**Background**

People who have lost all four fingers at the base knuckles, but keep the thumb and wrist, can no longer grip or carry with that hand. A prosthetics workshop that fits such wearers wants a left partial-hand prosthesis: a made-to-measure socket with four passive fingers that the wearer sets by pushing them against a table or leg.

**Goals**

- Each finger bends at three joints and holds against opening. It springs back no more than 10° at the base knuckle from where it was set, over at least 60°.
- An unloaded finger frees with a press of at most 1 N, and also without the other hand. It then straightens by itself.
- The fingertips work touchscreens.

**Constraints**

- Volume: 60 hands a year.
- From bend centre to tip the little, ring, middle and index fingers measure 65, 70, 75 and 70 mm. The bend centres stand 16.4 mm apart, and the residual hand ends 9 to 14 mm behind them.
- Loads on any finger, 10,000 cycles each: 66 N on the fingertip, 98 N on the middle segment, 98 N sideways on the tip segment.
- Rated load on one finger: 667 N, as a straight pull, and as a bag's handle across the first segment 22 mm from the bend centre.
- Mass: at most 260 g.
- Worn daily against sweating skin and washed in soapy water. Materials on the skin are to satisfy ISO 10993.
- The wrist closure takes standard 19 mm webbing.
- Cost aim: €2,500 a hand for materials, bought parts and shop time, with no hard tooling that serves only one wearer.
- The workshop has plaster, laminating and sewing benches, polymer printers, mills and lathes. Outside suppliers do castings, mouldings, sheet cutting, springs, heat treatment and coatings.

# The design

**What a fingertip load does inside the finger**

The longest finger, held straight, sets most of the forces. With 66 N applied 4 mm short of the tip, the moment at the base knuckle is 66 × 71 = 4.7 N·m. The 98 N on the middle segment, 49.5 mm out, gives 4.9 N·m there, but it loads the outer joints less. The bag is the other case: 667 × 22 = 14.7 N·m, on the first segment alone.

**A knuckle without a pin**

A pin through the bend centre is the obvious hinge. It would put a fork of lugs just where the socket has to support the finger, with only 9 to 14 mm between the centre and the hand. Side plates lose too: the fingers are 14 mm wide at the base on a 16.4 mm pitch.

So the first segment slides on a curved track. Ribs inside the segment run in grooves in the track's sides, between radii of 9.5 and 11.1 mm. The inside of the curve stays free for a steel arch of 7.3 mm outer radius and a solid nylon plug behind it.

**One lock for three joints**

A lock at each joint would need three releases. Instead, two crossed links tie the outer joints to the knuckle. In the little finger, 73° at the knuckle gives 90° at the second joint and 69° at the third.

The links add to the load on the single lock. For the longest finger, using the pins' lever arms:

- Second link: 66 × 15.5 / 2.975 = 344 N.
- First link: (66 × 36.5 + 344 × 4.87) / 4.17 = 980 N.
- Lock: 66 × 71 + 980 × 5.32 = 9.9 N·m.

A friction lock at 12 mm radius with a coefficient of 0.2 would need 4.1 kN of clamping, which no light press could free. I choose a ratchet, with teeth on the track and a pawl on a lever in the first segment.

The tooth faces lean 18°, so the load draws the pawl in. Their force acts 9.25 mm from the centre: 9.9 N·m / 9.25 mm = 1.07 kN. I estimate up to 1.2 kN in a part-closed grip. The bag gives 14.7 / 9.25 = 1.6 kN, and I size for 1.9 kN to cover uneven bearing.

The little finger has nine positions 8.5° apart, the others ten at 7.5°.

**Two ways to let go**

The lever's front end is a button. The spring beneath it has a rate of about 0.15 N/mm and is compressed 2.1 mm, so it gives 0.3 N at rest and about 0.5 N when pressed.

A button alone needs a free hand. So two flat props travel with the first segment. Near full flexion a pin in the track rocks them under the lever, where they hold the pawl clear. They also form the stop at 73°. As the finger straightens, the ends of two channels in the track push them back and the pawl drops. A small spring between the props keeps them from falling over early.

A torsion spring at the second joint straightens the finger. It has 15 turns of 0.6 × 0.4 mm wire and a rate of about 5.5 N·mm per radian. Wound up by 110°, it gives 10.5 N·mm straight and 19 N·mm closed. Wire of 0.8 × 0.45 mm would pull almost three times as hard, but the button would then take up to 2.4 N.

**Titanium where it is light, steel where it is loaded**

The twelve segments are milled from grade 2 titanium. In steel they would add some 50 g, which takes a hand of 230 g past the mass limit. Aluminium would need anodising against sweat and steel neighbours, and that insulates the fingertip from the hand. A stronger titanium alloy costs more to buy and cut, so the cost aim decides for grade 2 and the seats are sized to its 275 MPa yield.

- The 2 mm lever pin bears on 2.0 mm in each cheek: 1,900 / (2 × 2 × 2.0) = 237 MPa.
- The lug under the middle segment bears on 2 × 1.6 mm of a 1.5 mm pin, between the pin's tapered ends: 980 / 4.8 = 204 MPa.

Track, lever, props and links are hardened 420 stainless steel. The little finger's first link is 2 × 2 mm over most of its length, with its middle 0.4 mm off the line of its pins, so 980 N gives 980 / 4 + 980 × 0.4 / 1.33 = 540 MPa. Links and props are flat, so they are cut by laser and drilled in jigs; the second links' crests are then milled round. The track and lever are milled.

**Getting the load into a nylon socket**

The bag's moment acts between two pairs of M2 screws 16.9 mm apart, about 870 N at each pair. I won't put that on threads in nylon. One hardened steel bracket carries all four tracks. Each of its arches is screwed and bonded to a plug of the inner shell, and everything is bonded into the outer shell.

A carbon laminate would be stiffer, but it takes hand lay-up for every wearer. The cost aim decides for shells printed in PA12 straight from the hand's shape. At 60 different hands a year there is no mould to share.

The liner is 2 mm silicone, cast in a one-off printed or plaster form. Three M3 anchors buried in it hold it to the shell, so it comes out for washing. The 19 mm strap runs from a band on the liner, through a loop and back onto itself.

**Parts shared between fingers**

The 70 and 75 mm fingers share one track and one pad, which saves set-ups and a mould. Pins, brass binding posts, screws and the strap loop are bought. The widest place on a finger is across the heads of its second-joint post, 15.7 mm. That leaves 0.7 mm on the pitch, and the fan of 2° to 4.5° between neighbours adds more.

**The path to a touchscreen**

There are no cables or hoses. Conductive rubber pads touch bare titanium. The path runs on through track, bracket and station screws to graphite paint inside the inner shell, which couples to the hand through the liner.

**Assembly and service**

1. Pin the props and their spring into the first segment, turn the track in along the ribs and press in the stop pin.
2. Fit the first link, then the lever on its spring, the return spring and the second link.
3. Add the middle segment and the tip on their posts, pin the links to their lugs and press on the pad.
4. Screw the bracket to the inner shell and bond both into the outer shell.
5. Push in the folded liner, fit its three screws, then the loop and the strap.
6. Screw on each finger with four M2 screws and thread lock.

With the finger straight all four screws are in reach, so a worn finger is exchanged whole.

**Check against the brief**

- Lengths and pitch: met, 65, 70, 75 and 70 mm at 16.4 mm. The 9 to 14 mm to the residual hand are still to be measured in the model.
- Holding: to be tested. The steps are at most 8.5°, but settling and play bring the springback close to 10°; if it goes over, the little finger needs finer teeth. The last tooth holds at about 66°, because the finger settles back some 1.5° until the pawl bears.
- Button: not shown, up to 0.9 N on a free finger before friction. The return spring holds the pawl on its tooth with some 2 N, and with the finger held still the button takes nearly 2 N to overcome its own spring and the tooth's lean and friction. On a free finger the press also pushes the finger shut and unloads the tooth. In the little finger the return spring gives up to 13 × 1.52 = 20 N·mm at the base knuckle, and the button sits 22.6 mm out: 20 / 22.6 = 0.9 N. Friction in the joints comes on top, so the press is to be measured. The spring leaves only 10.5 N·mm in a straight finger. In the longest one that gives 10.5 × 5.32 / 4.17 = 13.4 N·mm at the base knuckle, and keeping the button down takes about 0.45 × 26.4 = 12 N·mm of it. The 1.4 N·mm left can't lift a 25 g finger whose weight acts more than 6 mm out. Palm down, a finger freed by the button therefore stops on a tooth short of straight, a miss; the props take no such press. Both springs have to be resized together, then self-straightening tested both ways.
- Release without the other hand, and self-straightening after it: to be tested. I estimate only 0.3 to 0.4 mm between pawl and teeth once all play is taken up. If the pawl catches, the props must lift it further.
- 66 N and 98 N on tip and middle: to be tested, over the 10,000 cycles too. Even at the 1,220 N I allow for in the links in a grip, the lug's seats stay within yield, at 1,220 / 4.8 = 254 of 275 MPa.
- 98 N sideways: to be tested. I estimate 240 MPa in the ribs, against 275.
- 667 N on the first segment: to be tested, both ways. The lever pin's seats reach 237 of 275 MPa, and I estimate 31 of 42 MPa in the nylon plugs.
- Mass: estimated at 200 to 230 g of 260, with 25 g a finger; the model's volumes have yet to be summed.
- Washing and ISO 10993: to be tested. The liner is silicone, and its steel anchors lie under 1 mm of it. Brass posts and 420 steel may corrode beside titanium in sweat; the steel needs passivating, the posts perhaps a change to stainless steel.
- Touchscreens: to be tested, through the paint and the liner.
- Webbing: met, 19 mm.
- Volume: 60 hands suit milling, laser cutting and printing.
- No hard tooling for one wearer: met, the liner's form is printed or plaster.
- Cost: not costed; quotes are needed against the €2,500 before release. Printed shells, grade 2 stock, flat links, shared tracks and the one-off liner form serve it.

Three more points stay open. The middle segment and tip are not sized for 667 N across them. A bag's handle that slides onto them could break the finger and fall. Tests with 667 N before release are to show at which locked positions the handle stays on the first segment. The wearer's instructions limit bags at all others to 66 N a finger. The first segment still needs a lip that keeps the handle back; the model has none. A press on the back of a straight fingertip, with the first segment resting on something, makes the first link a strut; by the lever arms above it carries 980 N, against an estimated first yield near 1,080 N, so it has to be tested, and thickened if it yields. The silicone's hold on its anchors needs a pull test.

design.py (build123d, millimetres) builds the pieces and their assembly, and ends with product, the parts list, where each made piece names the folder of its shop programs. Its other words: bodies: what moves as one, the first standing still; joins: how the copies of a body hold; order: each copy with the way it comes from, and how far; show: about six seconds of the product at work; stands: false if it is held, hung or bolted down; mounted: what a wall, door or bench holds; in_place: wound, tied or threaded where it sits; carries: the load of its use; yearly: how many are made in a year; spec: the ratings, loads, sizes and flows of such a product. Part 1 of 2:

FILE: design.py
"""Four passive ratcheting fingers on a left partial-hand socket.

A finger's frame: X toward the tip, Z toward its back, Y across, the origin at the virtual knuckle (MCP).
The middle segment and its parts start at the PIP axis, the tip at the DIP axis, and its pad at the fingertip's end.
"""
import functools
import math

from build123d import *

# Finger length: MCP to PIP, PIP to DIP, DIP to tip
SEGMENTS = {65: (29.5, 18.5, 17), 70: (32, 19.5, 18.5), 75: (34.5, 21, 19.5)}
POSITIONS = {65: 9, 70: 10, 75: 10}  # locked positions, with the straight one
TOOTH_PITCH = {9: 8.5, 10: 7.5}  # degrees
FLEXION, HEEL_SPARE = 73, 0.5  # degrees to the stop pin, and the 0.02 mm left under the heels, which back it up
TIP_LOAD, MIDDLE_LOAD, SIDE_LOAD, RATED_LOAD = 66, 98, 98, 667
HOOK_AT = 22  # where a bag's handle lies across the first segment
PLAY, PIN_PLAY, RAIL_PLAY, LEAD_IN = 0.05, 0.1, 0.1, 0.3
CORNER, SMALL_CORNER = 0.8, 1.3  # inside corners that the two smallest cutters leave
POCKET_CORNER = 1.6

# Track: radii from the MCP centre, half widths, and angles from the finger's axis
TRACK_R, ROOT_R, CHANNEL_R = 13, 12.25, 11.9  # root and channel
GROOVE_R, TRACK_INNER_R = (9.5, 11.1), 8.6
RAIL_HALF, WEB_HALF, TEETH_HALF, TAB_HALF = 4.65, 3.85, 2.5, 5.3
TAB_START, TRACK_START, TEETH_END, TRACK_END = 32, 57, -58, -93
STOP_R, STOP_END, STOP_HALF = (9.3, 12), 34, 6.3  # the ears that stop the finger straight
STOP_BOSS_R, STOP_BOSS_ROOT = 1.4, (11, -89)  # holds the stop pin; radius and angle of its root
PAWL_ANGLE, RISER_LEAN, PAWL_GAP = 31, 18, 0.25  # the risers lean so that the load draws the pawl in
SLOT_ANGLES, SLOT_LAND = (25, -74.5), (4.35, -8.1)  # the slot's ends, and where its lower one is blunted
TABS = ((46, 12.8, 10.4, 3.1), (-77, 11.8, 8.8, 2.1))  # angle, radius of the screws' heads and of the seat, half the screw spacing
SEAT_REACH = (3, -2.8)
M2_HEAD, M2_CLEAR, M2_LENGTH = 4.0, 2.2, 5  # ISO 14581, T6

# First segment
BASE_HALF, RELIEF_HALF, RELIEF_X = 7, 5.2, 14
RIB_ANGLES, RIB_HALF, RIB_ENDS = (24, -42), 4.8, (3.4, 1.8)  # the thumb side's rib ends below the access hole
ACCESS_D, CHEEK_R = 1.7, 8.8  # the hole for the track pin, and the rear edge of its cheek
SHOULDER = (12.3, (12.9, 9))  # the slanted rear edge of its back: radius at its foot, and its top
ROOM_HALF, HOLLOW_HALF, TUNNEL_HALF = WEB_HALF + RAIL_PLAY, 3.8, 3.9  # at the props, in the middle, and in the knuckle
PROP_ROOM = (16.7, -6.35, 5.7)  # front, floor, roof
HOLLOW_Z, MOUTH_SLOT, MOUTH_HALF, MOUTH_ROOF = (-5.2, 1.1), 13, 1.4, 0.5
MOUTH = {65: 9.5, 70: 9.5, 75: 10.5}  # the knuckle is open to the palm so far back, where the tunnel's cutter reaches
LEG_STEP = 5.15  # the edge that takes the return spring's rear leg
KNUCKLE = ((0, 7.5), (3, 7.15), (5.1, 6))  # y, radius
KNUCKLE_FLAT, HOOD_Z, COIL_ROOM, LINK_NOTCH = 7, 2.2, (-3.9, 2.9, 3.15), ((1.8, 5.9), (3.5, 9))

# Lever: places along the first segment as shares of its length
TAIL_AT, BUTTON_AT, BUTTON_SHARE = 0.55, 0.765, 0.115
LEVER_PIN, PIVOT_AHEAD, PIVOT_Z = 2, 2.1, 4.7
LEVER_PRESS, HUB_R, HUB_ROOM = 0.02, 1.6, 2.35
LEVER_FLOORS, LEVER_GAP, END_GAP, NECK_PLAY = (4.4, 4.9), 0.25, 0.6, 0.1  # the floors under tail and button
TAIL_HALF, NOSE_HALF, NECK_HALF, BUTTON_HALF, TAIL_X = 4.9, 3.5, 2.6, 4.6, 12.2
BUTTON_TOP, BUTTON_UNDER, LEVER_GROOVE_Z = 8.3, (5.5, 6.8), 6.8
LEVER_SEAT = -1.5  # degrees that sink the pawl to a tooth's root
LEVER_LIFT = {65: 12.5, 70: 10.5, 75: 8.5}  # degrees that clear the teeth after the play of pins and rails
LEVER_TRAVEL = {65: 13, 70: 12, 75: 11}  # degrees until the button meets its pocket's floor
# The spring under the button presses with 0.4 N, too little to curl the finger; a second one brakes the props
COIL_D, COIL_WIRE, COIL_Z, COIL_FREE, COIL_TURNS = 2.1, 0.2, (1.8, 7.2), 7.5, 14

# Props: two flat bell cranks on one pin, each with a toe in a channel and a head under a wing of the lever
PROP_PIVOT, PROP_HEAD, PROP_TOE = (15.2, -4.1), (13.4, 4.8), (12.25, -4.2)
PROP_T, PROP_NOSE_R, PROP_TOE_R, PROP_HUB_R, PROP_KNEE_Z = 1.2, 0.8, 0.65, 1.25, 2
PROP_WEB_R = 1.8  # between toe and arm, which carry the stop's load round the hub
PROP_Y = ROOM_HALF - PLAY - PROP_T  # their inner faces; the spring between them presses them on the walls
PROP_SLACK, PROP_CATCH, PROP_SWING, PROP_SPARE = 1.5, 10.5, 14, 0.2  # degrees: to the lever's ramp, to dead centre, until the knee meets the wall, and its play there

# Links
PIN_A = (9.9, 2.7)  # on the track
PIN_B, PIN_C, PIN_D = (7.9, -6.6), (3.6, 3.8), (4.7, -5.1)  # B and C from the PIP axis, D from the DIP axis
LINK_T, EYE_R, SLOT_HALF = 2, 1.5, 1.1
LINK_BACK, LINK_BELLY, LINK_WAIST = {65: 1.4, 70: 0.9, 75: 0.9}, 0.85, 0.6  # the first link's edges and reliefs, from the line of its pins
LINK_RELIEF_R, BACK_RELIEF, BELLY_RELIEF = 4, 9.6, 8  # and how far behind the lug pin each relief runs out
ARCH, ARCH_DEPTH = ((0.27, 5.3), (0.405, 5.9), (0.57, 4.2)), (2.3, 1.7)  # along the middle segment as a share, height; depth at both ends
CREST_R, CREST_SHARE = 1.05, 0.5
KEEL, KEEL_SHARE = 0.85, 0.56  # deepens the arch from below
MIDDLE_LUG, TIP_LUG = (1.9, 3), (1.65, 2.5)
PIN, PIN_WALL, PIN_TAPER = 1.5, 0.4, (0.3, 0.12)  # ISO 8748 coiled pins
PIN_LENGTHS = {"track": 6, "lug": 6, "tip": 5, "knuckle": 8, "stop": 8, "prop": 12, "lever": 10}

# Middle segment and tip
EAR_R, EAR_FACE_R, EAR_Y, BELLY = 6.1, 5.4, (5.2, 6.6), 8
SOCKET_R, SOCKET_CORNER, SLOT_SHARE = 7.8, 1.85, 0.7
BRIDGE_Z = {65: 3.1, 70: 3.4, 75: 3.6}  # the underside of the back, ahead of the slot
HEEL_LENGTH, HEEL_T = 3.9, 0.8  # under each ear
LIP_RELIEF_X, LIP_RELIEF_Z, LIP_RELIEF_D = 5.5, -4.2, 2  # clears the round corner beside the knuckle
LEG_HOLE_D, LEG_HOLE_Z, LEG_HOLE_END = 2.2, -0.85, 9.4  # for the return spring's front leg
NOSE_ROOM = (3.4, -2.8, 3.8)  # in the tip: front, floor, roof
TIP_HOLLOW = (7.7, -1, 2.3)  # short of the tip, floor, roof
NOSE_R, NOSE_Y, TIP_EAR_R, TIP_SEAT_Y, JOINT_GAP = 3, 2.75, 4.4, 4.9, 0.2
PAD_LENGTH, PAD_Z = {65: 6.5, 70: 9, 75: 9}, -1.8
PAD_ROWS = ((-10, 4.9, -5.1, 2, 3), (-5.5, 4.7, -5.6, 2, 3), (-2.6, 4, -5.4, 2, 3), (-1, 2.6, -4.8, 1.8, 3), (-0.4, 1, -3.8, 1.2, 3))
PEG_ENDS, PEG_WIDTH, PEG_CORNER, PEG_BARB, PEG_Z = (1.6, 1.7), 4.6, 1.2, 0.8, (1.6, 2.3)  # its head: rubber left behind and ahead of it
PAD_RIB_Y, PAD_RIB, PAD_RIB_SHORT = 3.15, (1.6, 0.8), 4  # the pad's edges, tucked behind the tip's lips: width, height, short of the tip
NAIL_ROOT, NAIL_HALF, NAIL_CROWN, NAIL_Z = 0.44, 4, 9, (0.9, 2.2, 3.9)  # underside, tip, root

# Binding posts: barrel, thread, pitch, head diameter, head height, half the grip (which leaves end play)
POSTS = {"PIP": (4, 3, 0.5, 10.5, 1.2, 6.65), "DIP": (3, 2, 0.4, 8, 0.9, 5)}
POST_KEYS = {"PIP": (1.5, 1), "DIP": (1.3, 0.7)}  # ISO 2936 key, and its socket's depth
POST_PLAY, POST_SCREW = 0.03, 5

# Return spring round the PIP barrel, wound on edge from flat wire: 10.5 N mm straight, 19 at full flexion, so that a light press frees the pawl
SPRING_WIRE, SPRING_R, SPRING_PITCH, SPRING_TURNS, SPRING_PRELOAD = (0.6, 0.4), 2.62, 0.46, 15, 110
SPRING_LEGS = ((125, 5.5), (68, 8.6))  # where each leaves the coil, and its length

# The socket's frame: X toward the wrist, Y toward the thumb, Z toward the back of the hand
SOCKET_AT, SOCKET_PITCH = (-1, 6, 15.5), 31
# Little, ring, middle and index finger: length, MCP centre, fan, droop and roll
KNUCKLE_Y, KNUCKLE_PITCH = -18.8, 16.4
STATIONS = ((65, 2.9, 14.1, 6, 7, 7.5), (70, -2.6, 14.4, 1.5, 7.5, 7), (75, -2.4, 16.1, -0.5, 8, 5.5), (70, -0.5, 17.3, -3, 10, 4.5))
# The shell's sections: x, skew, y0, y1, and twelve heights round from the thumb side over the back to the palm
SHELL_ROWS = (
    (-13, -0.03, -20, 26, 0.5, 2, 3, 3, 2, 0.5, -1.5, -3.5, -3.5, -3.5, -2, -1),
    (-11.3, -0.03, -31, 31.5, 1, 5, 7.5, 8, 6, 2, -3, -6.5, -7.5, -7.5, -5, -3),
    (-7.8, -0.03, -39, 36, 1.5, 9, 12, 12.5, 9.5, 4.5, -4.5, -11, -12, -11, -9, -6),
    (-2.7, -0.02, -41, 38, 1.5, 12, 15, 15, 11.5, 6.5, -4.5, -14.5, -16, -14.5, -12, -8.5),
    (4, 0.01, -39.5, 39, 1.5, 12.5, 15.5, 15, 12, 7.5, -4.5, -16.5, -19, -17, -14.5, -10),
    (12, 0.05, -36, 40, 1.5, 12.5, 16, 14.5, 11.5, 7.5, -3.5, -16, -21.5, -20, -16.5, -10.5),
    (21, 0.09, -32.5, 41.5, 1.5, 14.5, 18.5, 15, 11, 6.5, -3, -15.5, -24.5, -24, -19.5, -11.5),
    (31, 0.13, -30, 42, -1, 12.5, 18.5, 15.5, 10.5, 5, -4.5, -19, -28, -27.5, -21.5, -13.5),
    (43, 0.19, -25.5, 39, -5.5, 5.5, 11.5, 13, 9, 2, -10, -24, -31.5, -31, -24.5, -16.5),
)
FULLNESS = 0.8
ROOM_NOSE = ((7, 7), (8.5, 5), (12, 3.8))  # x, wall
NOSE_ROW = (12, 0.05, -31.8, 38, 1.5, 12.5, 16, 14.5, 11.5, 7.5, -3.5, -15.5, -21, -20, -16, -9.5)
SHELL_WALLS, RIM_WALL = (2.8, 2.4, 2.2), 2.2
INNER_WALL, INNER_NOSE, INNER_END, BOND = 1.4, 2.5, 15, 0.2
LINER_WALL = 2
RIM, RIM_Z, RIM_LEAN = ((35.5, -44), (36.2, -20), (38, -10), (41, 0), (44.6, 13), (46.1, 24), (45.5, 48)), 9, 0.47
THUMB_AT, THUMB_WAY, THUMB_HOLE = (39, 22, -9), (-0.15, 0.8, -0.6), 26
THENAR = ((12, -31), (4, -23.5), (-10, -19), (-19, -2), (-11, 16), (4, 20), (14, 23), (21, 31))  # the shell's bay round the thumb
DRAW, DRAW_LENGTH, EXIT = (1, 0.24, -0.25), 22, (1, 0.42, -0.3)  # the way the bracket, inner shell and liner leave the outer shell
TROUGH_HALF, TROUGH_FLOOR, TROUGH_BACK = 7.3, -9.8, 3.3
ARCH_R, ARCH_HALF, BOSS_LENGTH, BOSS_WALL = (5.5, 7.3), 3.9, 4.4, 1.9  # the bracket
TIE_ANGLE, TIE = -18, ((2.4, 5.55), (2.4, 6.7), (1.1, 7.1))  # half width and radius of its corners
TIE_BOW = (1.4, 0.6, 0.6)  # how far each corner is set back in the tie's middle, clear of the fingers' cheeks
WAY_PLAY, CHEEK_PLAY = (0.3, 0.6), 0.3  # round the bracket in its grooves, along and across; between plug and cheek
STATION_SCREW, STATION_HEAD, STATION_LENGTH, STATION_PILOT, STATION_SCREW_ANGLE = 3, 5.5, 12, 2.5, -30

# Socket screws: seat and direction
SOCKET_SCREWS = (((32, -3.7, 12.7), (0.07, -0.23, 0.97)), ((34, 32.8, 16.5), (0.24, 0.43, 0.87)), ((33.2, -2.1, -29.1), (-0.32, 0.12, -0.94)))  # the one in the palm
WAFER_D, WAFER_H, WAFER_LENGTH, WAFER_GRIP, WAFER_KEY = 8.6, 1.4, 4, 1.6, (2, 1)  # the ISO 2936 key, and its socket's depth
ANCHOR_D, ANCHOR_FLANGE, ANCHOR_T, ANCHOR_HOLES = 4.5, 12, 0.6, (4, 2, 4)  # holes: number, diameter, radius
ANCHOR_LENGTHS, ANCHORS = {"Anchor": 2, "Long anchor": 3}, ("Anchor", "Long anchor", "Anchor")  # the long one stands under the thumb-side ridge
ANCHOR_COVER, CUSHION_R, CUSHION_SLOPE = 1, 14, 20  # the silicone between anchor and skin, and how it runs out

# Cuff: a flat oval, from which the strap's seat and the band stand out
CUFF_AT, CUFF_TURN, CUFF_X = (68.3, 4, -11), (14, -2, -14), (-12, 2, 15)
CUFF_R, CUFF_FLAT, SEAT_R, BAND_R, BAND_END, BAND_BLEND = 19.6, 6.5, 20.5, 23.2, 115, 1.4
STRAP_WIDTH, STRAP_T, STRAP_START, STRAP_LEAVES = 19, 1, 100, 250
STRAP_LEAD, STRAP_TAIL, PULL_TAB = 1.5, 15, 9
SEAM_AT, STITCHES, STITCH_PITCH, STITCH_D = 158, 9, 2, 0.8  # the seam across the strap, where its loop tape begins
LOOP_BAR, LOOP_SPAN, LOOP_WIDTH, LOOP_CHEEK = 2.4, 9, 20, (1.6, 4)
LOOP_AT, LOOP_SLOPE = (22.3, 68), -19


def polar(radius, angle, about=(0, 0)):
    return (about[0] + radius * math.cos(math.radians(angle)), about[1] + radius * math.sin(math.radians(angle)))


def bearing(point, about=(0, 0)):
    return math.degrees(math.atan2(point[1] - about[1], point[0] - about[0]))


def swung(point, angle, about=(0, 0)):
    return polar(math.dist(point, about), bearing(point, about) + angle, about)


def shifted(point, x):
    return (point[0] + x, point[1])


def crank_turn(pivot, pin, anchor, moved):
    """How far a crank flexes when the far end of its link goes from anchor to moved."""
    link, crank, span = math.dist(pin, anchor), math.dist(pin, pivot), math.dist(moved, pivot)
    opening = math.degrees(math.acos((span**2 + crank**2 - link**2) / (2 * span * crank)))
    return (bearing(pin, pivot) - bearing(moved, pivot) - opening + 180) % 360 - 180


def joint_angles(size, mcp):
    """PIP and DIP flexion at that MCP flexion."""
    a, b, _ = SEGMENTS[size]
    pip = crank_turn((a, 0), shifted(PIN_B, a), PIN_A, swung(PIN_A, mcp))
    return pip, crank_turn((b, 0), shifted(PIN_D, b), PIN_C, swung(PIN_C, pip))


def faired(rows, count, smooth=False):
    """Rows at even steps, on curves that pass through the given ones: without overshoot, or smooth like a batten."""
    steps = [math.hypot(b[0] - a[0], max(abs(v - u) for u, v in zip(a[1:], b[1:]))) for a, b in zip(rows, rows[1:])]
    rates = [[(v - u) / h for u, v in zip(a, b)] for a, b, h in zip(rows, rows[1:], steps)]
    slopes = [rates[0], *([2 * p * q / (p + q) if p * q > 0 else 0 for p, q in zip(a, b)] for a, b in zip(rates, rates[1:])), rates[-1]]
    for k in list(range(1, len(steps))) * 12 * smooth:
        g, h = steps[k - 1], steps[k]
        slopes[k] = [(h * (3 * p - m) + g * (3 * q - n)) / (2 * (g + h)) for p, q, m, n in zip(rates[k - 1], rates[k], slopes[k - 1], slopes[k + 1])]
    out = []
    for i in range(count):
        s, k = i * sum(steps) / (count - 1), 0
        while k < len(steps) - 1 and s > steps[k]:
            s, k = s - steps[k], k + 1
        t, h = s / steps[k], steps[k]
        out.append([(1 + 2 * t) * (1 - t) ** 2 * a + t * (1 - t) ** 2 * h * p + t * t * (3 - 2 * t) * b + t * t * (t - 1) * h * q
                    for a, b, p, q in zip(rows[k], rows[k + 1], slopes[k], slopes[k + 1])])
    return out


def hoop(points):
    return Wire([Edge.make_spline(points, periodic=True, parameters=list(range(len(points) + 1)))])


@functools.cache
def limb(rows, count=10):
    """A smooth solid along X through rows (x, half width, z0, z1, n); n is 2 for an ellipse and 4 for a full section."""
    def section(x, half, z0, z1, n):
        ways = [polar(1, 15 * k - 90) for k in range(24)]
        reach = [(abs(c) ** n + abs(s) ** n) ** (-1 / n) for c, s in ways]
        return hoop([(x, half * c * r, (z0 + z1) / 2 + (z1 - z0) / 2 * s * r) for (c, s), r in zip(ways, reach)])
    return Solid.make_loft([section(*row) for row in faired(rows, count)])


def both_sides(y, depth):
    """Sketch planes from which an extrusion of that depth runs outward from y, left and right."""
    return Plane.XZ.offset(y), Plane.XZ.offset(-y - depth)


def outline(points, radius=0, rounded=None):
    """A polygon whose corners are rounded: all of them, or those listed."""
    with BuildSketch(mode=Mode.PRIVATE) as sketch:
        with BuildLine():
            Polyline(*points, close=True)
        make_face()
        if radius:
            fillet([v for v in sketch.vertices() if rounded is None or any(math.dist((v.X, v.Y), points[k]) < 1e-4 for k in rounded)], radius)
    face = sketch.face()
    return face if face.normal_at().Z > 0 else -face


def mirrored(points):
    return [*points, *((x, -y) for x, y in reversed(points))]


def sector(r0, r1, a0, a1):
    with BuildSketch(mode=Mode.PRIVATE) as sketch:
        with BuildLine():
            ThreePointArc(*(polar(r1, a) for a in (min(a0, a1), (a0 + a1) / 2, max(a0, a1))))
            Line(polar(r1, max(a0, a1)), polar(r0, max(a0, a1)))
            ThreePointArc(*(polar(r0, a) for a in (max(a0, a1), (a0 + a1) / 2, min(a0, a1))))
            Line(polar(r0, min(a0, a1)), polar(r1, min(a0, a1)))
        make_face()
    return sketch.face()


def bar(p, q, width):
    """A straight strip with round ends about p and q."""
    with BuildSketch(mode=Mode.PRIVATE) as sketch:
        with Locations(((p[0] + q[0]) / 2, (p[1] + q[1]) / 2)):
            SlotCenterToCenter(math.dist(p, q), width, rotation=bearing(q, p))
    return sketch.face()


def cross_hole(at, diameter, y0=-10, y1=10):
    return Solid.make_cylinder(diameter / 2, y1 - y0, Plane((at[0], y0, at[1]), z_dir=(0, 1, 0)))


def pivot_bore(at, diameter, half):
    """A bore through cheeks whose faces stand at half, with a lead-in at both ends."""
    return [cross_hole(at, diameter), *(Solid.make_cone(diameter / 2 + LEAD_IN, 0, diameter / 2 + LEAD_IN, Plane((at[0], side * half, at[1]), z_dir=(0, -side, 0))) for side in (1, -1))]


def radial(angle, radius, y=0):
    """A plane on the track's arc whose Z points away from the MCP centre and whose X points toward extension."""
    (x, z), (c, s) = polar(radius, angle), polar(1, angle)
    return Plane((x, y, z), x_dir=(-s, 0, c), z_dir=(c, 0, s))


def screw_planes():
    """The top of each mounting screw's head."""
    return [radial(angle, head, side * y) for angle, head, _, y in TABS for side in (1, -1)]


# ---------------------------------------------------------------- the finger

def proximal_rows(size):
    a = SEGMENTS[size][0]
    return ((6, 7.9, -10, 8.3, 3.2), (12, 7.2, -8.5, 7.8, 3.2), (0.57 * a, 6.35, -7.5, 7.3, 2.8), (0.73 * a, 6.1, -7, 6.9, 2.7), (a - 3, 6.3, -6.8, 7.2, 3), (a - 0.7, 6.3, -6.8, 7.2, 3))


def middle_rows(size):
    b = SEGMENTS[size][1]
    return ((2, 6.5, -6, 5.4, 3.4), (5.5, 6.4, -5.8, 5.35, 3), (0.58 * b, 5.45, -4.8, 5.15, 2.6), (0.8 * b, 5.35, -4.6, 5.05, 2.7), (b + 1, 5.4, -4.5, 4.9, 2.9))


def tip_rows(size):
    c = SEGMENTS[size][2]
    return ((-5, 5.35, -4.6, 5.05, 2.7), (0, 5.4, -4.6, 4.95, 2.9), (NAIL_ROOT * c - 0.5, 5.15, -5, 3.7, 3.2), (c - 4.5, 4.7, -5.1, 2.6, 3.4),
            (c - 2, 3.8, -4.9, 2, 3.6), (c - 0.7, 2.4, -4.6, 1.7, 3.8), (c - 0.3, 1, -4.4, 1.5, 4))


def tooth_gap(positions, k):
    """Top of the riser, root and end of the tread of locked position k."""
    turn, root = -k * TOOTH_PITCH[positions], polar(ROOT_R, PAWL_ANGLE)
    return [swung(p, turn) for p in (polar(2, 90 - RISER_LEAN, root), root, polar(1.5, -RISER_LEAN, root))]


def stop_pin_place():
    """At full flexion the pin has rocked the props until their knees bear on the first segment's wall, and so stops the finger."""
    toe = swung(PROP_TOE, PROP_SPARE - PROP_SWING, PROP_PIVOT)
    along = bearing(PROP_PIVOT, toe)
    return swung(polar(PROP_TOE_R + PIN / 2, along - 90, polar(RAIL_PLAY, along, toe)), -FLEXION)


@functools.cache
def make_track(positions):
    """Hardened arc with a rail groove in each side, ratchet teeth on its back, a screw tab at each end and a boss for the stop pin."""
    groove_mid, groove_width = sum(GROOVE_R) / 2, GROOVE_R[1] - GROOVE_R[0]
    groove_end = RIB_ANGLES[0] - math.degrees((groove_width / 2 + PLAY) / groove_mid)
    with BuildPart() as track:
        with BuildSketch(Plane.XZ):
            add(sector(TRACK_INNER_R, TRACK_R, TRACK_START, TRACK_END))
        extrude(amount=TAB_HALF, both=True)
        with BuildSketch(*both_sides(RAIL_HALF, 1)):
            add(sector(TRACK_INNER_R - 1, TRACK_R + 1, TAB_START, TRACK_END - 5))
        extrude(amount=1, mode=Mode.SUBTRACT)
        with BuildSketch(Plane.XZ):
            add(sector(*STOP_R, RIB_ANGLES[0], STOP_END))
        extrude(amount=STOP_HALF, both=True)
        with BuildSketch(radial(TABS[0][0], 7)):  # the upper tab's round corners
            Rectangle(8, 14, align=(Align.MIN, Align.CENTER))
            add(outline(mirrored([(-2, TAB_HALF + 0.01), (2.45, TAB_HALF + 0.01)]), 2, (1, 2)), mode=Mode.SUBTRACT)
        extrude(amount=7, mode=Mode.SUBTRACT)
        with BuildSketch(Plane.XZ):  # flat seats for the bracket's bosses
            for (angle, _, seat, _), reach in zip(TABS, SEAT_REACH):
                add(outline([swung(p, angle) for p in ((seat, -reach), (seat, 2 * reach), (5, 2 * reach), (5, -reach))], CORNER, (0,)))
        extrude(amount=TAB_HALF + 1, both=True, mode=Mode.SUBTRACT)
        with BuildSketch(*both_sides(WEB_HALF, 2)):  # rail grooves, open at the lower end
            add(sector(*GROOVE_R, groove_end, TRACK_END - 5))
            with Locations(polar(groove_mid, groove_end)):
                Circle(groove_width / 2)
            with Locations(polar(groove_mid, TRACK_END)):  # lead-in for the ribs
                RegularPolygon(groove_width / 2 + LEAD_IN, 4, rotation=TRACK_END)
        extrude(amount=2, mode=Mode.SUBTRACT)
        reset = math.degrees(math.asin((PROP_TOE[1] + PROP_TOE_R - CORNER) / (CHANNEL_R + CORNER)))
        for y, start in ((TEETH_HALF, reset), (0, TEETH_END)):  # the props' channels, whose upper ends reset them, and the recess for the lower screws
            with BuildSketch(*both_sides(y, 6)):
                add(sector(CHANNEL_R, TRACK_R + 1, start, TRACK_END - 5))
                add(bar(polar(CHANNEL_R + CORNER, start), polar(2, start - reset, polar(CHANNEL_R + CORNER, start)), 2 * CORNER))
            extrude(amount=6, mode=Mode.SUBTRACT)
        with BuildSketch(Plane.XZ):
            add(bar(stop_pin_place(), polar(*STOP_BOSS_ROOT), 2 * STOP_BOSS_R))
        extrude(amount=TEETH_HALF, both=True)
        with BuildSketch(Plane.XZ):
            for k in range(positions):
                add(outline(tooth_gap(positions, k)))
        extrude(amount=TAB_HALF + 1, both=True, mode=Mode.SUBTRACT)
        with BuildSketch(Plane.XZ):  # slot for the first link
            add(outline([polar(14, SLOT_ANGLES[0]), polar(20, -30), polar(14, SLOT_ANGLES[1] - 4), polar(11.5, SLOT_ANGLES[1] + 2), SLOT_LAND, shifted(SLOT_LAND, -2), polar(7, SLOT_ANGLES[0] + 5)]))
        extrude(amount=SLOT_HALF, both=True, mode=Mode.SUBTRACT)
        add([cross_hole(PIN_A, PIN), cross_hole(stop_pin_place(), PIN)], mode=Mode.SUBTRACT)
        with Locations(*screw_planes()):
            CounterSinkHole(M2_CLEAR / 2, M2_HEAD / 2, depth=4, counter_sink_angle=90)
            Cylinder(M2_HEAD / 2, 4, align=(Align.CENTER, Align.CENTER, Align.MIN), mode=Mode.SUBTRACT)
    return track.part


def lever_pivot(size):
    return (TAIL_AT * SEGMENTS[size][0] + PIVOT_AHEAD, PIVOT_Z)


def lever_plan(size, pocket=False):
    """The lever seen from the back of the finger: nose, tail, neck and button; or its pocket, longer by what the lever swings."""
    a = SEGMENTS[size][0]
    gap, ahead, neck = LEVER_GAP * pocket, END_GAP * pocket, NECK_HALF + NECK_PLAY * pocket
    tail, button, wide = TAIL_AT * a - NECK_PLAY + ahead, BUTTON_AT * a, TAIL_HALF + gap
    rear = [(5, wide)] if pocket else [(9, NOSE_HALF), (TAIL_X, NOSE_HALF), (TAIL_X, wide)]
    with BuildSketch(mode=Mode.PRIVATE) as plan:
        add(outline(mirrored([*rear, (tail, wide), (tail, neck), (button, neck)])))
        with Locations((button + (ahead - gap) / 2, 0)):
            Ellipse(BUTTON_SHARE * a + (ahead + gap) / 2, BUTTON_HALF + gap)
        fillet([v for v in plan.vertices() if TAIL_X + 1 < v.X < button], CORNER)
        if not pocket:
            fillet([v for v in plan.vertices() if abs(v.X - TAIL_X) < 1e-4 and abs(v.Y) < TAIL_HALF - 0.1], CORNER)
    return plan.face()


def belly_line(turn=0, x=0):
    """The middle segment's flat belly, tangent to its ears; flexed by turn, it is the face that the heels meet."""
    foot = polar(EAR_R + 0.1, BELLY - 90 - turn, (x, 0))
    return foot, polar(12, BELLY - turn, foot)


def spring_legs():
    """Root and tip of the return spring's rear and front leg, from the PIP axis."""
    return [(polar(SPRING_R, at), polar(length, at + way * 90, polar(SPRING_R, at))) for (at, length), way in zip(SPRING_LEGS, (1, -1))]


def proximal_hollow(size):
    """The rooms inside the first segment"""
    a = SEGMENTS[size][0]
    front, floor, roof = PROP_ROOM
    with BuildPart(mode=Mode.PRIVATE) as room:
        with BuildSketch():  # relief behind the ribs, open to back and palm
            add(outline(mirrored([(GROOVE_R[1] - RAIL_PLAY, RELIEF_HALF), (20, RELIEF_HALF)]), CORNER))
        revolve(axis=Axis.Y)
        with BuildSketch():
            add(outline(mirrored([(0, RELIEF_HALF), (RELIEF_X, RELIEF_HALF)]), CORNER))
        extrude(amount=12, both=True, mode=Mode.INTERSECT)
        Box(2 * ROOT_R, 2 * ROOM_HALF, 24)
        with Locations(*((0, side * RIB_HALF / 2, z) for side, z in zip((1, -1), RIB_ENDS))):  # the ribs end short of the grooves' round ends
            Box(2 * ROOT_R, RIB_HALF, 5, align=(Align.CENTER, Align.CENTER, Align.MIN))
        for x, half, z0, z1, corner in ((front, ROOM_HALF, floor, roof, SMALL_CORNER), (a - MOUTH[size] + POCKET_CORNER, HOLLOW_HALF, *HOLLOW_Z, POCKET_CORNER)):
            with BuildSketch(Plane.YZ.offset(10)):  # for the props and the first link
                with Locations((0, (z0 + z1) / 2)):
                    RectangleRounded(2 * half, z1 - z0, corner)
            extrude(amount=x - 10)
        for x0, x1, z, corner in ((-MOUTH[size], 12, MOUTH_ROOF, POCKET_CORNER), (-LEG_STEP, 12, HOOD_Z, SMALL_CORNER), (*COIL_ROOM, SMALL_CORNER)):
            with BuildSketch(Plane.XY.offset(z)):  # the knuckle is open to the palm, for link and spring
                add(outline(mirrored([(a + x0, TUNNEL_HALF), (a + x1, TUNNEL_HALF)]), corner))
            extrude(amount=-z - 12)
        with BuildSketch(Plane.XY.offset(HOLLOW_Z[0] + 1)):
            add(bar((a - MOUTH_SLOT + MOUTH_HALF, 0), (a, 0), 2 * MOUTH_HALF))
        extrude(amount=-8)
        with BuildSketch():  # window for the lever's hub
            add(outline(mirrored([(RELIEF_X - 1, NECK_HALF + NECK_PLAY), (lever_pivot(size)[0] + HUB_ROOM, NECK_HALF + NECK_PLAY)]), CORNER))
        extrude(amount=8)
        for x, z in LINK_NOTCH:
            with BuildSketch(Plane.YZ.offset(a + x)):  # notch for the second link
                add(outline([(-SLOT_HALF, 0), (SLOT_HALF, 0), (SLOT_HALF, z), (-SLOT_HALF, z)], CORNER))
            extrude(amount=8)
        with Locations((BUTTON_AT * a, 0, COIL_Z[0])):  # seat of the lever spring
            Cylinder(COIL_D / 2 + 0.2, 4, align=(Align.CENTER, Align.CENTER, Align.MIN))
    return room.part


@functools.cache
def make_proximal(size):
    """Hollow first segment: ribs that ride in the track's grooves, a pocket for the lever, and the knuckle."""
    a = SEGMENTS[size][0]
    pip, rib = (a, 0), GROOVE_R[0] + RAIL_PLAY
    foot, far = belly_line(joint_angles(size, FLEXION + HEEL_SPARE)[0], a)
    (y0, r0), (y1, r1), (y2, r2) = KNUCKLE
    with BuildPart() as proximal:
        add(limb(proximal_rows(size)))
        Box(4 * a, 2 * BASE_HALF, 30, mode=Mode.INTERSECT)  # the facets at its base
        with BuildSketch(Plane.XZ):
            add(outline([(0, 0), polar(SHOULDER[0], RIB_ANGLES[0]), SHOULDER[1], (0, 12)]))
            add(outline([(0, 0), (0, -14), polar(18, RIB_ANGLES[1])]))
            Circle(CHEEK_R)
            add(outline([foot, far, (a + 5, far[1]), (a + 5, foot[1])]))
        extrude(amount=10, both=True, mode=Mode.SUBTRACT)
        add([cross_hole((0, 0), 2 * rib, -RIB_HALF), cross_hole(PIN_A, ACCESS_D, y1=0)], mode=Mode.SUBTRACT)
        with BuildSketch(Plane((a, 0, 0), x_dir=(-1, 0, 0), z_dir=(0, 0, 1))):
            with BuildLine():
                Spline((r2, -y2), (r1, -y1), (r0, y0), (r1, y1), (r2, y2))
                Polyline((r2, y2), (0, y2), (0, -y2), (r2, -y2))
            make_face()
        revolve(axis=Axis((a, 0, 0), (0, 1, 0)))
        with Locations((a, 0, KNUCKLE_FLAT + 1)):
            Box(8, 12, 2, mode=Mode.SUBTRACT)
        with BuildSketch(*both_sides(y2, 3)):  # room for the middle segment's ears
            with Locations(pip):
                Circle(EAR_R + JOINT_GAP)
        extrude(amount=3, mode=Mode.SUBTRACT)
        for floor, end in zip(LEVER_FLOORS, (lever_pivot(size)[0], a)):
            with BuildSketch(Plane.XY.offset(floor)):
                add(lever_plan(size, pocket=True))
                Rectangle(2 * end, 2 * BASE_HALF, mode=Mode.INTERSECT)
            extrude(amount=6, mode=Mode.SUBTRACT)
        add(proximal_hollow(size), mode=Mode.SUBTRACT)
        add([*pivot_bore(pip, POSTS["PIP"][0], y2), cross_hole(shifted(PIN_C, a), PIN), cross_hole(lever_pivot(size), LEVER_PIN - LEVER_PRESS)], mode=Mode.SUBTRACT)
        add(cross_hole(PROP_PIVOT, PIN), mode=Mode.SUBTRACT)  # right through, so that the pin can be driven out
    return proximal.part


@functools.cache
def make_lever(size):
    """Rocker: the button at its front, the pawl at its tail, and under each wing a ramp and a land for a prop's head."""
    a, pivot, lift = SEGMENTS[size][0], lever_pivot(size), LEVER_LIFT[size]
    button, reach = BUTTON_AT * a, BUTTON_SHARE * a
    pawl = polar(PAWL_GAP, -RISER_LEAN, polar(ROOT_R, PAWL_ANGLE))
    slack, catch = swung(swung(PROP_HEAD, -PROP_SLACK, PROP_PIVOT), LEVER_SEAT, pivot), swung(PROP_HEAD, -PROP_CATCH, PROP_PIVOT)
    crown = polar(PROP_NOSE_R, bearing(catch, PROP_PIVOT), catch)
    ridge, land = (swung(polar(run, bearing(catch, PROP_PIVOT) - 90, crown), lift, pivot) for run in (0, PROP_NOSE_R + LEAD_IN))
    ramp = polar(PROP_NOSE_R, bearing(ridge, slack) + math.degrees(math.acos(PROP_NOSE_R / math.dist(ridge, slack))), slack)
    under = [(pivot[0] + HUB_R, BUTTON_UNDER[0]), (button + reach + 0.5, BUTTON_UNDER[1]), (a, 2)]
    dome = ((button - reach - 1.5, 5.8, -2, 6.5, 2.4), (button - reach + 0.8, 6, -2, BUTTON_TOP - 0.5, 2.4), (button, 6, -2, BUTTON_TOP, 2.4), (button + reach + 0.5, 6, -2, BUTTON_TOP - 0.6, 2.4))
    with BuildPart() as lever:
        add([limb(proximal_rows(size)), limb(dome)])
        extrude(Pos(0, 0, 2.5) * lever_plan(size), amount=7, mode=Mode.INTERSECT)
        with BuildSketch(Plane.XZ):
            add(outline([polar(4, 90 - RISER_LEAN, pawl), pawl, ramp, ridge, polar(HUB_R, 245, pivot), (pivot[0] + HUB_R, PIVOT_Z), *under, (8, 2), (8, 10)], CORNER, (2, 6)))
            with Locations(pivot):
                Circle(HUB_R, mode=Mode.SUBTRACT)
        extrude(amount=10, both=True, mode=Mode.SUBTRACT)
        with BuildSketch(*both_sides(NECK_HALF + PLAY, 3)):  # a head that has passed the ridge is held past dead centre
            add(outline([ridge, land, *under, (ridge[0], 2)]))
        extrude(amount=3, mode=Mode.SUBTRACT)
        with BuildSketch(Plane.XY.offset(LEVER_GROOVE_Z)):  # the first link passes between the pawl's two points
            add(bar((8, 0), (13, 0), 2 * SLOT_HALF + 0.2))
        extrude(amount=-4, mode=Mode.SUBTRACT)
        with Locations((button, 0, COIL_Z[1])):
            Cylinder(COIL_D / 2 + 0.2, 4, align=(Align.CENTER, Align.CENTER, Align.MAX), mode=Mode.SUBTRACT)
        add(cross_hole(pivot, LEVER_PIN + PIN_PLAY), mode=Mode.SUBTRACT)
    return lever.part


@functools.cache
def make_prop():
    """The stop pin rocks it under the lever at full flexion, and the channel's end rocks it back when the finger is straight"""
    knee = swung((PROP_ROOM[0] - PROP_NOSE_R, PROP_KNEE_Z), PROP_SWING, PROP_PIVOT)
    with BuildPart() as prop:
        with BuildSketch(Plane.XZ) as side:
            for p, q, radius in ((PROP_PIVOT, knee, PROP_NOSE_R), (knee, PROP_HEAD, PROP_NOSE_R), (PROP_PIVOT, PROP_TOE, PROP_TOE_R)):
                add(bar(p, q, 2 * radius))
            fillet(side.vertices().sort_by_distance((*polar(PROP_HUB_R, 135, PROP_PIVOT), 0))[0], PROP_WEB_R)
            with Locations(PROP_PIVOT):
                Circle(PROP_HUB_R)
                Circle((PIN + PIN_PLAY) / 2, mode=Mode.SUBTRACT)
        extrude(amount=PROP_T / 2, both=True)
    return prop.part


@functools.cache
def make_first_link(size):
    """Ties the track to the lug under the middle segment, and is a strut when the finger's back is pressed."""
    lug = shifted(PIN_B, SEGMENTS[size][0])
    length, (c, s), relief = math.dist(PIN_A, lug), polar(1, bearing(lug, PIN_A)), LINK_WAIST + LINK_RELIEF_R
    ends = ((0, 0), (length, 0))
    with BuildPart() as link:
        with BuildSketch(Plane((PIN_A[0], 0, PIN_A[1]), x_dir=(c, 0, s), z_dir=(0, -1, 0))) as plan:
            with Locations((0, -LINK_BELLY)):
                Rectangle(length, LINK_BELLY + LINK_BACK[size], align=Align.MIN)
            add(bar((length - BACK_RELIEF, relief), (length, relief), 2 * LINK_RELIEF_R), mode=Mode.SUBTRACT)  # clears the return spring
            if size == min(SEGMENTS):  # the shortest link also comes close to the track and the prop spring
                add(bar((0, -relief), (length - BELLY_RELIEF, -relief), 2 * LINK_RELIEF_R), mode=Mode.SUBTRACT)
            with Locations(*ends):
                Circle(EYE_R)
            fillet([v for v in plan.vertices() if min(math.dist((v.X, v.Y), end) for end in ends) < EYE_R + 1e-4 and abs(v.Y) > 1e-4], 1)
            with Locations(*ends):
                Circle((PIN + PIN_PLAY) / 2, mode=Mode.SUBTRACT)
        extrude(amount=LINK_T / 2, both=True)
    return link.part


def second_link_line(size):
    b = SEGMENTS[size][1]
    return [PIN_C, *((share * b, z) for share, z in ARCH), (b - 4.2, -0.3), (b - 0.8, -3), shifted(PIN_D, b)]


def second_link_side(size, share, way):
    """A point on the link's back (1) or belly (-1), and the link's heading there."""
    path = Edge.make_spline([Vector(p) for p in second_link_line(size)])
    keel = KEEL * math.sin(math.pi * min(share / KEEL_SHARE, 1)) if way < 0 else 0
    return path @ share - (path % share).cross(Vector(0, 0, way)) * (max(ARCH_DEPTH[0] - share, ARCH_DEPTH[1]) / 2 + keel), path % share


def second_link_plan(size):
    ends = second_link_line(size)[::len(ARCH) + 3]
    with BuildSketch(mode=Mode.PRIVATE) as plan:
        with BuildLine():
            sides = [Spline(*(second_link_side(size, k / 24, way)[0] for k in range(25))) for way in (1, -1)]
            for end in (0, 1):
                Line(sides[0] @ end, sides[1] @ end)
        make_face()
        with Locations(*ends):
            Circle(EYE_R)
            Circle((PIN + PIN_PLAY) / 2, mode=Mode.SUBTRACT)
    return plan.face()


@functools.cache
def make_second_link(size):
    """Arches from the top of the knuckle through the middle segment to the lug under the tip; its crest is rounded."""
    def cap(k):
        at, heading = second_link_side(size, CREST_SHARE * k / 12, 1)
        lift = (0.9, 0.4, 0.1)[min(k, 12 - k)] if min(k, 12 - k) < 3 else 0.05
        plane = Plane((at.X, 0, at.Y), x_dir=(0, 1, 0), z_dir=(heading.X, 0, heading.Y)).location * Pos(0, lift - CREST_R)
        corners = [(CREST_R, 0), (2, 0), (2, 2), (-2, 2), (-2, 0), (-CREST_R, 0)]
        return plane * Wire([*Wire.make_polygon(corners, close=False).edges(), Edge.make_three_point_arc((-CREST_R, 0), (0, CREST_R), (CREST_R, 0))])
    with BuildPart() as link:
        with BuildSketch(Plane.XZ):
            add(second_link_plan(size))
        extrude(amount=LINK_T / 2, both=True)
        add(Solid.make_loft([cap(k) for k in range(13)]), mode=Mode.SUBTRACT)
    return link.part


def lug(pin, root, radius, half):
    with BuildPart(mode=Mode.PRIVATE) as part:
        with BuildSketch(Plane.XZ):
            add(bar(pin, root, 2 * radius))
        extrude(amount=half, both=True)
    return part.part


@functools.cache
def make_middle(size):
    """Middle segment: ears outside the knuckle, a nose inside the tip, and a slot for the second link."""
    b = SEGMENTS[size][1]
    foot, far = belly_line()
    recess = TIP_EAR_R + JOINT_GAP
    with BuildPart() as middle:
        add(limb(middle_rows(size)))
        with BuildSketch(Plane.XZ):
            add(outline([foot, far, (far[0], -10), (foot[0], -10)]))
        extrude(amount=10, both=True, mode=Mode.SUBTRACT)
        with BuildSketch():
            add(outline([(0, -EAR_Y[1]), (-EAR_FACE_R, -EAR_Y[1]), (-EAR_R, -EAR_Y[0] - 0.7), (-EAR_R, EAR_Y[0] + 0.7), (-EAR_FACE_R, EAR_Y[1]), (0, EAR_Y[1])], 1, (2, 3)))
        revolve(axis=Axis.Y)
        add(lug(PIN_B, (PIN_B[0] + 2.8, -2.5), *MIDDLE_LUG))
        with BuildSketch():  # socket for the knuckle
            add(outline([(0, -EAR_Y[0]), (SOCKET_R - 0.5, -EAR_Y[0]), (SOCKET_R, -1.5), (SOCKET_R, 1.5), (SOCKET_R - 0.5, EAR_Y[0]), (0, EAR_Y[0])], SOCKET_CORNER, (1, 2, 3, 4)))
            Rectangle(EAR_R + PLAY, 2 * EAR_Y[0], align=(Align.MIN, Align.CENTER))
        revolve(axis=Axis.Y, mode=Mode.SUBTRACT)
        with BuildSketch(*both_sides(EAR_Y[0], HEEL_T)):
            heel = polar(HEEL_LENGTH, BELLY, foot)
            add(outline([(0, 0), polar(0.3, BELLY + 110, foot), polar(0.9, BELLY, foot), heel, polar(4.5, BELLY + 45, heel)], 1, (3,)))
        extrude(amount=HEEL_T)
        with BuildSketch(*both_sides(NOSE_Y, 4)):  # room for the tip's ears
            with Locations((b, 0)):
                Circle(recess)
            add(outline([(b - JOINT_GAP, 0), (b - JOINT_GAP, 8), (b + 6, 8), (b + 6, 0)]))
        extrude(amount=4, mode=Mode.SUBTRACT)
        with BuildSketch(Plane.XZ):  # the shoulder behind the tip, and room for the flexed tip
            add(outline([(b - JOINT_GAP, 8), (b + 6, 8), (b + 6, -8), (b - 3.6, -8), (b - 4.5, -1), (b - JOINT_GAP, -1)]))
        extrude(amount=10, both=True, mode=Mode.SUBTRACT)
        add(cross_hole((b, 0), 2 * NOSE_R, -NOSE_Y, NOSE_Y))
        with BuildSketch(Plane.XY):  # slot for the second link, through the back and all along the palm side
            RectangleRounded(2 * SLOT_SHARE * b, 2 * SLOT_HALF, CORNER)
        extrude(amount=10, both=True, mode=Mode.SUBTRACT)
        with BuildSketch(Plane.XZ):
            add(outline([(7, BRIDGE_Z[size]), (SLOT_SHARE * b + CORNER, BRIDGE_Z[size]), (b - 2.3, -0.3), (b + 5, -0.3), (b + 5, -10), (7, -10)]))
        extrude(amount=SLOT_HALF, both=True, mode=Mode.SUBTRACT)
        with BuildSketch(Plane.XY.offset(LIP_RELIEF_Z)):
            with GridLocations(0, 2 * EAR_Y[0] - LIP_RELIEF_D, 1, 2):
                SlotCenterToCenter(2 * LIP_RELIEF_X, LIP_RELIEF_D)
        extrude(amount=-4, mode=Mode.SUBTRACT)
        with BuildSketch(Plane.YZ):  # the return spring's front leg bears on this hole's upper edge
            with Locations((spring_wrap()[1], LEG_HOLE_Z)):
                Circle(LEG_HOLE_D / 2)
        extrude(amount=LEG_HOLE_END, mode=Mode.SUBTRACT)
        add([*pivot_bore((0, 0), POSTS["PIP"][0], EAR_Y[1]), *pivot_bore((b, 0), POSTS["DIP"][0], NOSE_Y), cross_hole(PIN_B, PIN)], mode=Mode.SUBTRACT)
    return middle.part


def peg(length, x=0):
    """A peg under a tip that ends at x, with a barb all round"""
    (behind, ahead), (neck, head) = PEG_ENDS, PEG_Z
    with BuildPart(mode=Mode.PRIVATE) as part:
        for barb, top, bottom in ((PEG_BARB, 0, neck), (0, neck, head)):
            with BuildSketch(Plane.XY.offset(PAD_Z - top)):
                with Locations((x - (length - behind + ahead) / 2, 0)):
                    if barb:
                        Rectangle(length - behind - ahead - 2 * barb, PEG_WIDTH - 2 * barb)
                    else:
                        RectangleRounded(length - behind - ahead, PEG_WIDTH, PEG_CORNER)
            extrude(amount=top - bottom)
    return part.part


def pad_ribs(length, x=0):
    """The pad's two edges, which lie in grooves behind the lips of a tip that ends at x"""
    width, height = PAD_RIB
    with BuildPart(mode=Mode.PRIVATE) as part:
        with BuildSketch(Plane.XY.offset(PAD_Z)):
            add([bar((x - length + width / 2, y), (x - PAD_RIB_SHORT, y), width) for y in (PAD_RIB_Y, -PAD_RIB_Y)])
        extrude(amount=height)
    return part.part

@functools.cache
def make_tip(size):
    """Tip segment with its nail, the pad's recess and a lug for the second link."""
    c = SEGMENTS[size][2]
    under, front, back = NAIL_Z
    root = NAIL_ROOT * c
    slope = Vector(c - root, 0, front - back).normalized()
    with BuildPart() as tip:
        add(limb(tip_rows(size), 18))
        with BuildSketch(Plane.XZ):
            add(outline([(0, 8), (-8, 8), (-8, -8), (1.5, -8), (1.5, -TIP_EAR_R - 0.1), (0, -TIP_EAR_R + 0.05)]))
            Circle(TIP_EAR_R, mode=Mode.SUBTRACT)
            add(outline([(c - PAD_LENGTH[size], PAD_Z), (c + 1, PAD_Z), (c + 1, -8), (c - PAD_LENGTH[size], -8)]))
        extrude(amount=10, both=True, mode=Mode.SUBTRACT)
        with BuildPart():
            with BuildSketch(Plane.XY.offset(under)):
                add(outline(mirrored([(root, NAIL_HALF), (c, NAIL_HALF)]), 3, (0, 3)))
                add(bar((0, 0), (c - NAIL_HALF, 0), 2 * NAIL_HALF + 0.002), mode=Mode.INTERSECT)
            extrude(amount=5)
            add(Solid.make_cylinder(NAIL_CROWN, 20, Plane(Vector(root, 0, back - NAIL_CROWN / slope.X) - slope * 4, z_dir=slope)), mode=Mode.INTERSECT)
        add([cross_hole((0, 0), POSTS["DIP"][3] + 0.3, -TIP_SEAT_Y, TIP_SEAT_Y), lug(PIN_D, (PIN_D[0] + 1, -2.5), *TIP_LUG), peg(PAD_LENGTH[size], c)])
        add([cross_hole((0, 0), 2 * (TIP_EAR_R + PLAY), *y) for y in ((TIP_SEAT_Y, 8), (-8, -TIP_SEAT_Y))], mode=Mode.SUBTRACT)
        for x, z0, z1 in (NOSE_ROOM, (2.6, -10, 0), (0, 0, 10)):
            with BuildSketch(Plane.YZ.offset(x)):  # room for the nose, under the hood
                with Locations((0, (z0 + z1) / 2)):
                    RectangleRounded(2 * NOSE_Y + 4 * PLAY, z1 - z0, CORNER)
            extrude(amount=-10, mode=Mode.SUBTRACT)
        short, floor, roof = TIP_HOLLOW
        with BuildSketch(Plane.YZ):
            with Locations((0, (floor + roof) / 2)):
                RectangleRounded(2 * NOSE_Y, roof - floor, POCKET_CORNER)
        extrude(amount=c - short, mode=Mode.SUBTRACT)
        with BuildSketch(Plane.XY.offset(-2.3)):
            add(bar((0, 0), (PIN_D[0] + 1.3, 0), 2 * SLOT_HALF))
        extrude(amount=-8, mode=Mode.SUBTRACT)
        add([*pivot_bore((0, 0), POSTS["DIP"][0], TIP_SEAT_Y), cross_hole(PIN_D, PIN), pad_ribs(PAD_LENGTH[size], c)], mode=Mode.SUBTRACT)
    return tip.part


@functools.cache
def make_pad(length):
    """Conductive rubber pad; its origin is the finger's tip."""
    with BuildPart() as pad:
        add(limb(PAD_ROWS, 16))
        with Locations((-length, 0, PAD_Z)):
            Box(12, 12, 6, align=(Align.MIN, Align.CENTER, Align.MAX), mode=Mode.INTERSECT)
        add(pad_ribs(length))
        add(peg(length), mode=Mode.SUBTRACT)
    return pad.part


def post_head(joint):
    """A domed plain head whose bearing face is at z = 0."""
    _, _, _, diameter, height, _ = POSTS[joint]
    with BuildPart(mode=Mode.PRIVATE) as head:
        with BuildSketch(Plane.XZ) as half:
            with BuildLine():
                Polyline((0, height), (0, 0), (diameter / 2, 0), (diameter / 2, 0.7 * height))
                TangentArc((0, height), (diameter / 2, 0.7 * height), tangent=(1, 0))
            make_face()
            fillet(half.vertices().group_by(Axis.X)[-1].sort_by(Axis.Y)[-1], 0.3)
        revolve(axis=Axis.Z)
    return head.part


@functools.cache
def make_post_barrel(joint):
    barrel, thread, _, _, _, grip = POSTS[joint]
    with BuildPart() as post:
        add(post_head(joint))
        Cylinder((barrel - POST_PLAY) / 2, 2 * grip, align=(Align.CENTER, Align.CENTER, Align.MAX))
        chamfer(post.edges().sort_by(Axis.Z)[0], LEAD_IN)
        with Locations((0, 0, -2 * grip)):
            Cylinder(thread / 2, POST_SCREW + 1.5, align=(Align.CENTER, Align.CENTER, Align.MIN), mode=Mode.SUBTRACT)
    return post.part


@functools.cache
def make_post_screw(joint):
    (_, thread, _, _, height, _), (key, depth) = POSTS[joint], POST_KEYS[joint]
    with BuildPart() as screw:
        add(post_head(joint))
        Cylinder(thread / 2, POST_SCREW, align=(Align.CENTER, Align.CENTER, Align.MAX))
        with BuildSketch(Plane.XY.offset(height)):  # key socket
            RegularPolygon(key / 2, 6, major_radius=False)
        extrude(amount=-depth, mode=Mode.SUBTRACT)
    return screw.part


# ---------------------------------------------------------------- the socket

SOCKET = Pos(*SOCKET_AT) * Rot(0, -SOCKET_PITCH, 0)
CUFF = Pos(*CUFF_AT) * Rot(0, 0, CUFF_TURN[2]) * Rot(0, CUFF_TURN[1], 0) * Rot(CUFF_TURN[0], 0, 0)


def station(k):
    """Where finger k stands."""
    _, x, z, fan, droop, roll = STATIONS[k]
    return Pos(x, KNUCKLE_Y + k * KNUCKLE_PITCH, z) * Rot(0, 0, 180 + fan) * Rot(0, droop, 0) * Rot(roll, 0, 0)


def in_socket(k):
    return SOCKET.inverse() * station(k)


def hand_section(row, inset=0, ahead=0):
    x, skew, y0, y1, *heights = row
    across = [math.copysign(abs(round(c, 6)) ** FULLNESS, c) for c, _ in (polar(1, 30 * k) for k in range(12))]
    ring = [Vector(0, (y0 + y1 + (y1 - y0) * c) / 2, z) for c, z in zip(across, heights)]
    ways = [(ring[(k + 1) % 12] - p).normalized() + (p - ring[k - 1]).normalized() for k, p in enumerate(ring)]
    ring = [p + Vector(1, 0, 0).cross(way).normalized() * inset for p, way in zip(ring, ways)]
    return [Vector(x + skew * p.Y, p.Y, p.Z) - Vector(DRAW) * ahead for p in ring]


def cuff_section(x, radius):
    flats = (1, 1, 1, 0.6, -1, -1, -1, -1, -1, -0.6, 1, 1)
    angles = (-10, 22, 55, 90, 106, 138, 170, 202, 235, 270, 286, 318)
    return [(CUFF * Pos(x, *polar(radius, a, (side * CUFF_FLAT, 0)))).position for side, a in zip(flats, angles)]


def skin(sections, count=24):
    """A smooth solid through the sections; its seam runs along the palm."""
    rows = [[sum(p.X for p in ring) / 12, *(v for p in ring[9:] + ring[:9] for v in p)] for ring in sections]
    return Solid.make_loft([hoop([tuple(row[k:k + 3]) for k in range(1, 37, 3)]) for row in faired(rows, count, True)])


@functools.cache
def lining(inset, nose=0, back=0, past=0):
    """The room in the outer shell and cuff, made smaller by inset, by nose more where the inner shell lies, and by back at its blind end."""
    front = [hand_section(NOSE_ROW, wall + inset + nose, (NOSE_ROW[0] - x) * (1 - back / 8) - back * 0.375) for x, wall in ROOM_NOSE]
    hand = [hand_section(row, wall + inset + nose * share) for row, wall, share in zip(SHELL_ROWS[6:], SHELL_WALLS, (0.8, 0, 0))]
    return skin(front + hand + [cuff_section(x + past * (x == CUFF_X[-1]), CUFF_R - inset) for x in CUFF_X])


def thumb_plane():
    return Plane(THUMB_AT, x_dir=Vector(0, -0.6, -0.8).cross(Vector(THUMB_WAY)), z_dir=THUMB_WAY)


def socket_screw_plane(k, depth=0):
    at, way = SOCKET_SCREWS[k]
    return Plane(at, z_dir=way).offset(-depth)


def tie_end(k, side, grow):
    """Where the bracket's tie meets a side of station k."""
    plane = radial(TIE_ANGLE, 0, side * (ARCH_HALF - 0.5))
    section = mirrored([(r + math.copysign(grow, r - sum(ARCH_R) / 2), half + grow) for half, r in TIE])
    return [(in_socket(k) * Pos(plane.from_local_coords((u, 0, r)))).position for r, u in section]


def tie(k, grow=0):
    """The sections of the tie from station k to the next."""
    start, end = tie_end(k, -1, grow), tie_end(k + 1, 1, grow)
    return start, [(p + q) / 2 + Vector(DRAW) * bow for p, q, bow in zip(start, end, TIE_BOW + TIE_BOW[::-1])], end


def station_screw_plane():
    """The top of the head, just under the arch's back."""
    return radial(STATION_SCREW_ANGLE, ARCH_R[1] - LEAD_IN)


def bracket_station(k):
    """An arch with a boss at each end; its flanks run along the socket's X."""
    (top, _, high, wide), (bottom, _, low, narrow) = TABS
    ends = ((*polar(high, top), wide + BOSS_WALL), (*polar(low, bottom), narrow + BOSS_WALL))
    sides = [[(in_socket(k) * Pos(x, side * half, z)).position for x, z, half in ends] for side in (1, -1)]
    corners = [q + (p - q) * share for (p, q), shares in zip(sides, ((1.4, -0.4), (-0.4, 1.4))) for share in shares]
    with BuildPart(mode=Mode.PRIVATE) as arch:
        with BuildSketch(Plane.XZ):
            add(sector(*ARCH_R, top, bottom))
            for angle, _, seat, _ in TABS:
                with Locations(polar(seat, angle)):
                    Rectangle(seat - 4, BOSS_LENGTH, rotation=angle, align=(Align.MAX, Align.CENTER))
            Circle(ARCH_R[0], mode=Mode.SUBTRACT)
        extrude(amount=TROUGH_HALF, both=True)
        with Locations(*screw_planes()):
            Cylinder(1, 8, align=(Align.CENTER, Align.CENTER, Align.MAX), mode=Mode.SUBTRACT)
        with Locations(station_screw_plane()):
            CounterSinkHole(STATION_SCREW / 2 + PIN_PLAY, STATION_HEAD / 2, depth=4, counter_sink_angle=90)
            Cylinder(STATION_HEAD / 2, 2, align=(Align.CENTER, Align.CENTER, Align.MIN), mode=Mode.SUBTRACT)
    with BuildPart(mode=Mode.PRIVATE) as one:
        with BuildSketch(Plane.YZ):
            add(outline([(p.Y, p.Z) for p in corners]))
        extrude(amount=20, both=True)
        add(in_socket(k) * arch.part, mode=Mode.INTERSECT)
    return one.part


@functools.cache
def make_bracket():
    """Four arched stations with M2 bosses, joined by ties at which spare stations are cut off"""
    with BuildPart() as bracket:
        add([bracket_station(k) for k in range(4)])
        add([Solid.make_loft([Wire.make_polygon(section) for section in tie(k)], ruled=True) for k in range(3)])
    return bracket.part


def drawn_back(points, length=DRAW_LENGTH, way=DRAW):
    """The room that a body with these corners sweeps on its way out of the outer shell."""
    return ConvexPolyhedron([*points, *(p + Vector(way) * length for p in points)], align=Align.NONE, mode=Mode.PRIVATE)


@functools.cache
def trough():
    """Room for a track, and for the first segment as far as it flexes."""
    with BuildPart(mode=Mode.PRIVATE) as room:
        with BuildSketch(Plane.XZ):
            add(outline([(0, 0), swung((4, TROUGH_FLOOR + 3), -FLEXION), swung((6, TROUGH_FLOOR), -FLEXION), swung((26, TROUGH_FLOOR), -FLEXION), (26, 0), polar(24, TABS[0][0])]))
        extrude(amount=TROUGH_HALF, both=True)
        with BuildSketch(radial(TABS[0][0], 0)):
            add(outline(mirrored([(-1, TROUGH_HALF), (TROUGH_BACK, TROUGH_HALF)]), 2.5, (1, 2)))
        extrude(amount=22)
    return room.part


def station_corners(k, inset=0):
    """The corners of the room that station k's two bosses take in their groove."""
    along, across = (play - inset for play in WAY_PLAY)
    return [(in_socket(k) * Pos(radial(angle, radius).from_local_coords((u * (BOSS_LENGTH / 2 + along), v * (y + BOSS_WALL + across), 0)))).position
            for angle, _, seat, y in TABS for radius in (seat + along, ARCH_R[0] - 1) for u in (1, -1) for v in (1, -1)]


def bracket_way():
    """The grooves through which the bracket goes into the outer shell."""
    stations = [station_corners(k) for k in range(4)]
    ties = [middle + end for start, middle, last in (tie(k, BOND) for k in range(3)) for end in (start, last)]
    return [*map(drawn_back, stations + ties), *(drawn_back([p + Vector(DRAW) * (DRAW_LENGTH - 0.5) for p in stations[k]], length, EXIT) for k, length in ((0, 6), (3, 25)))]
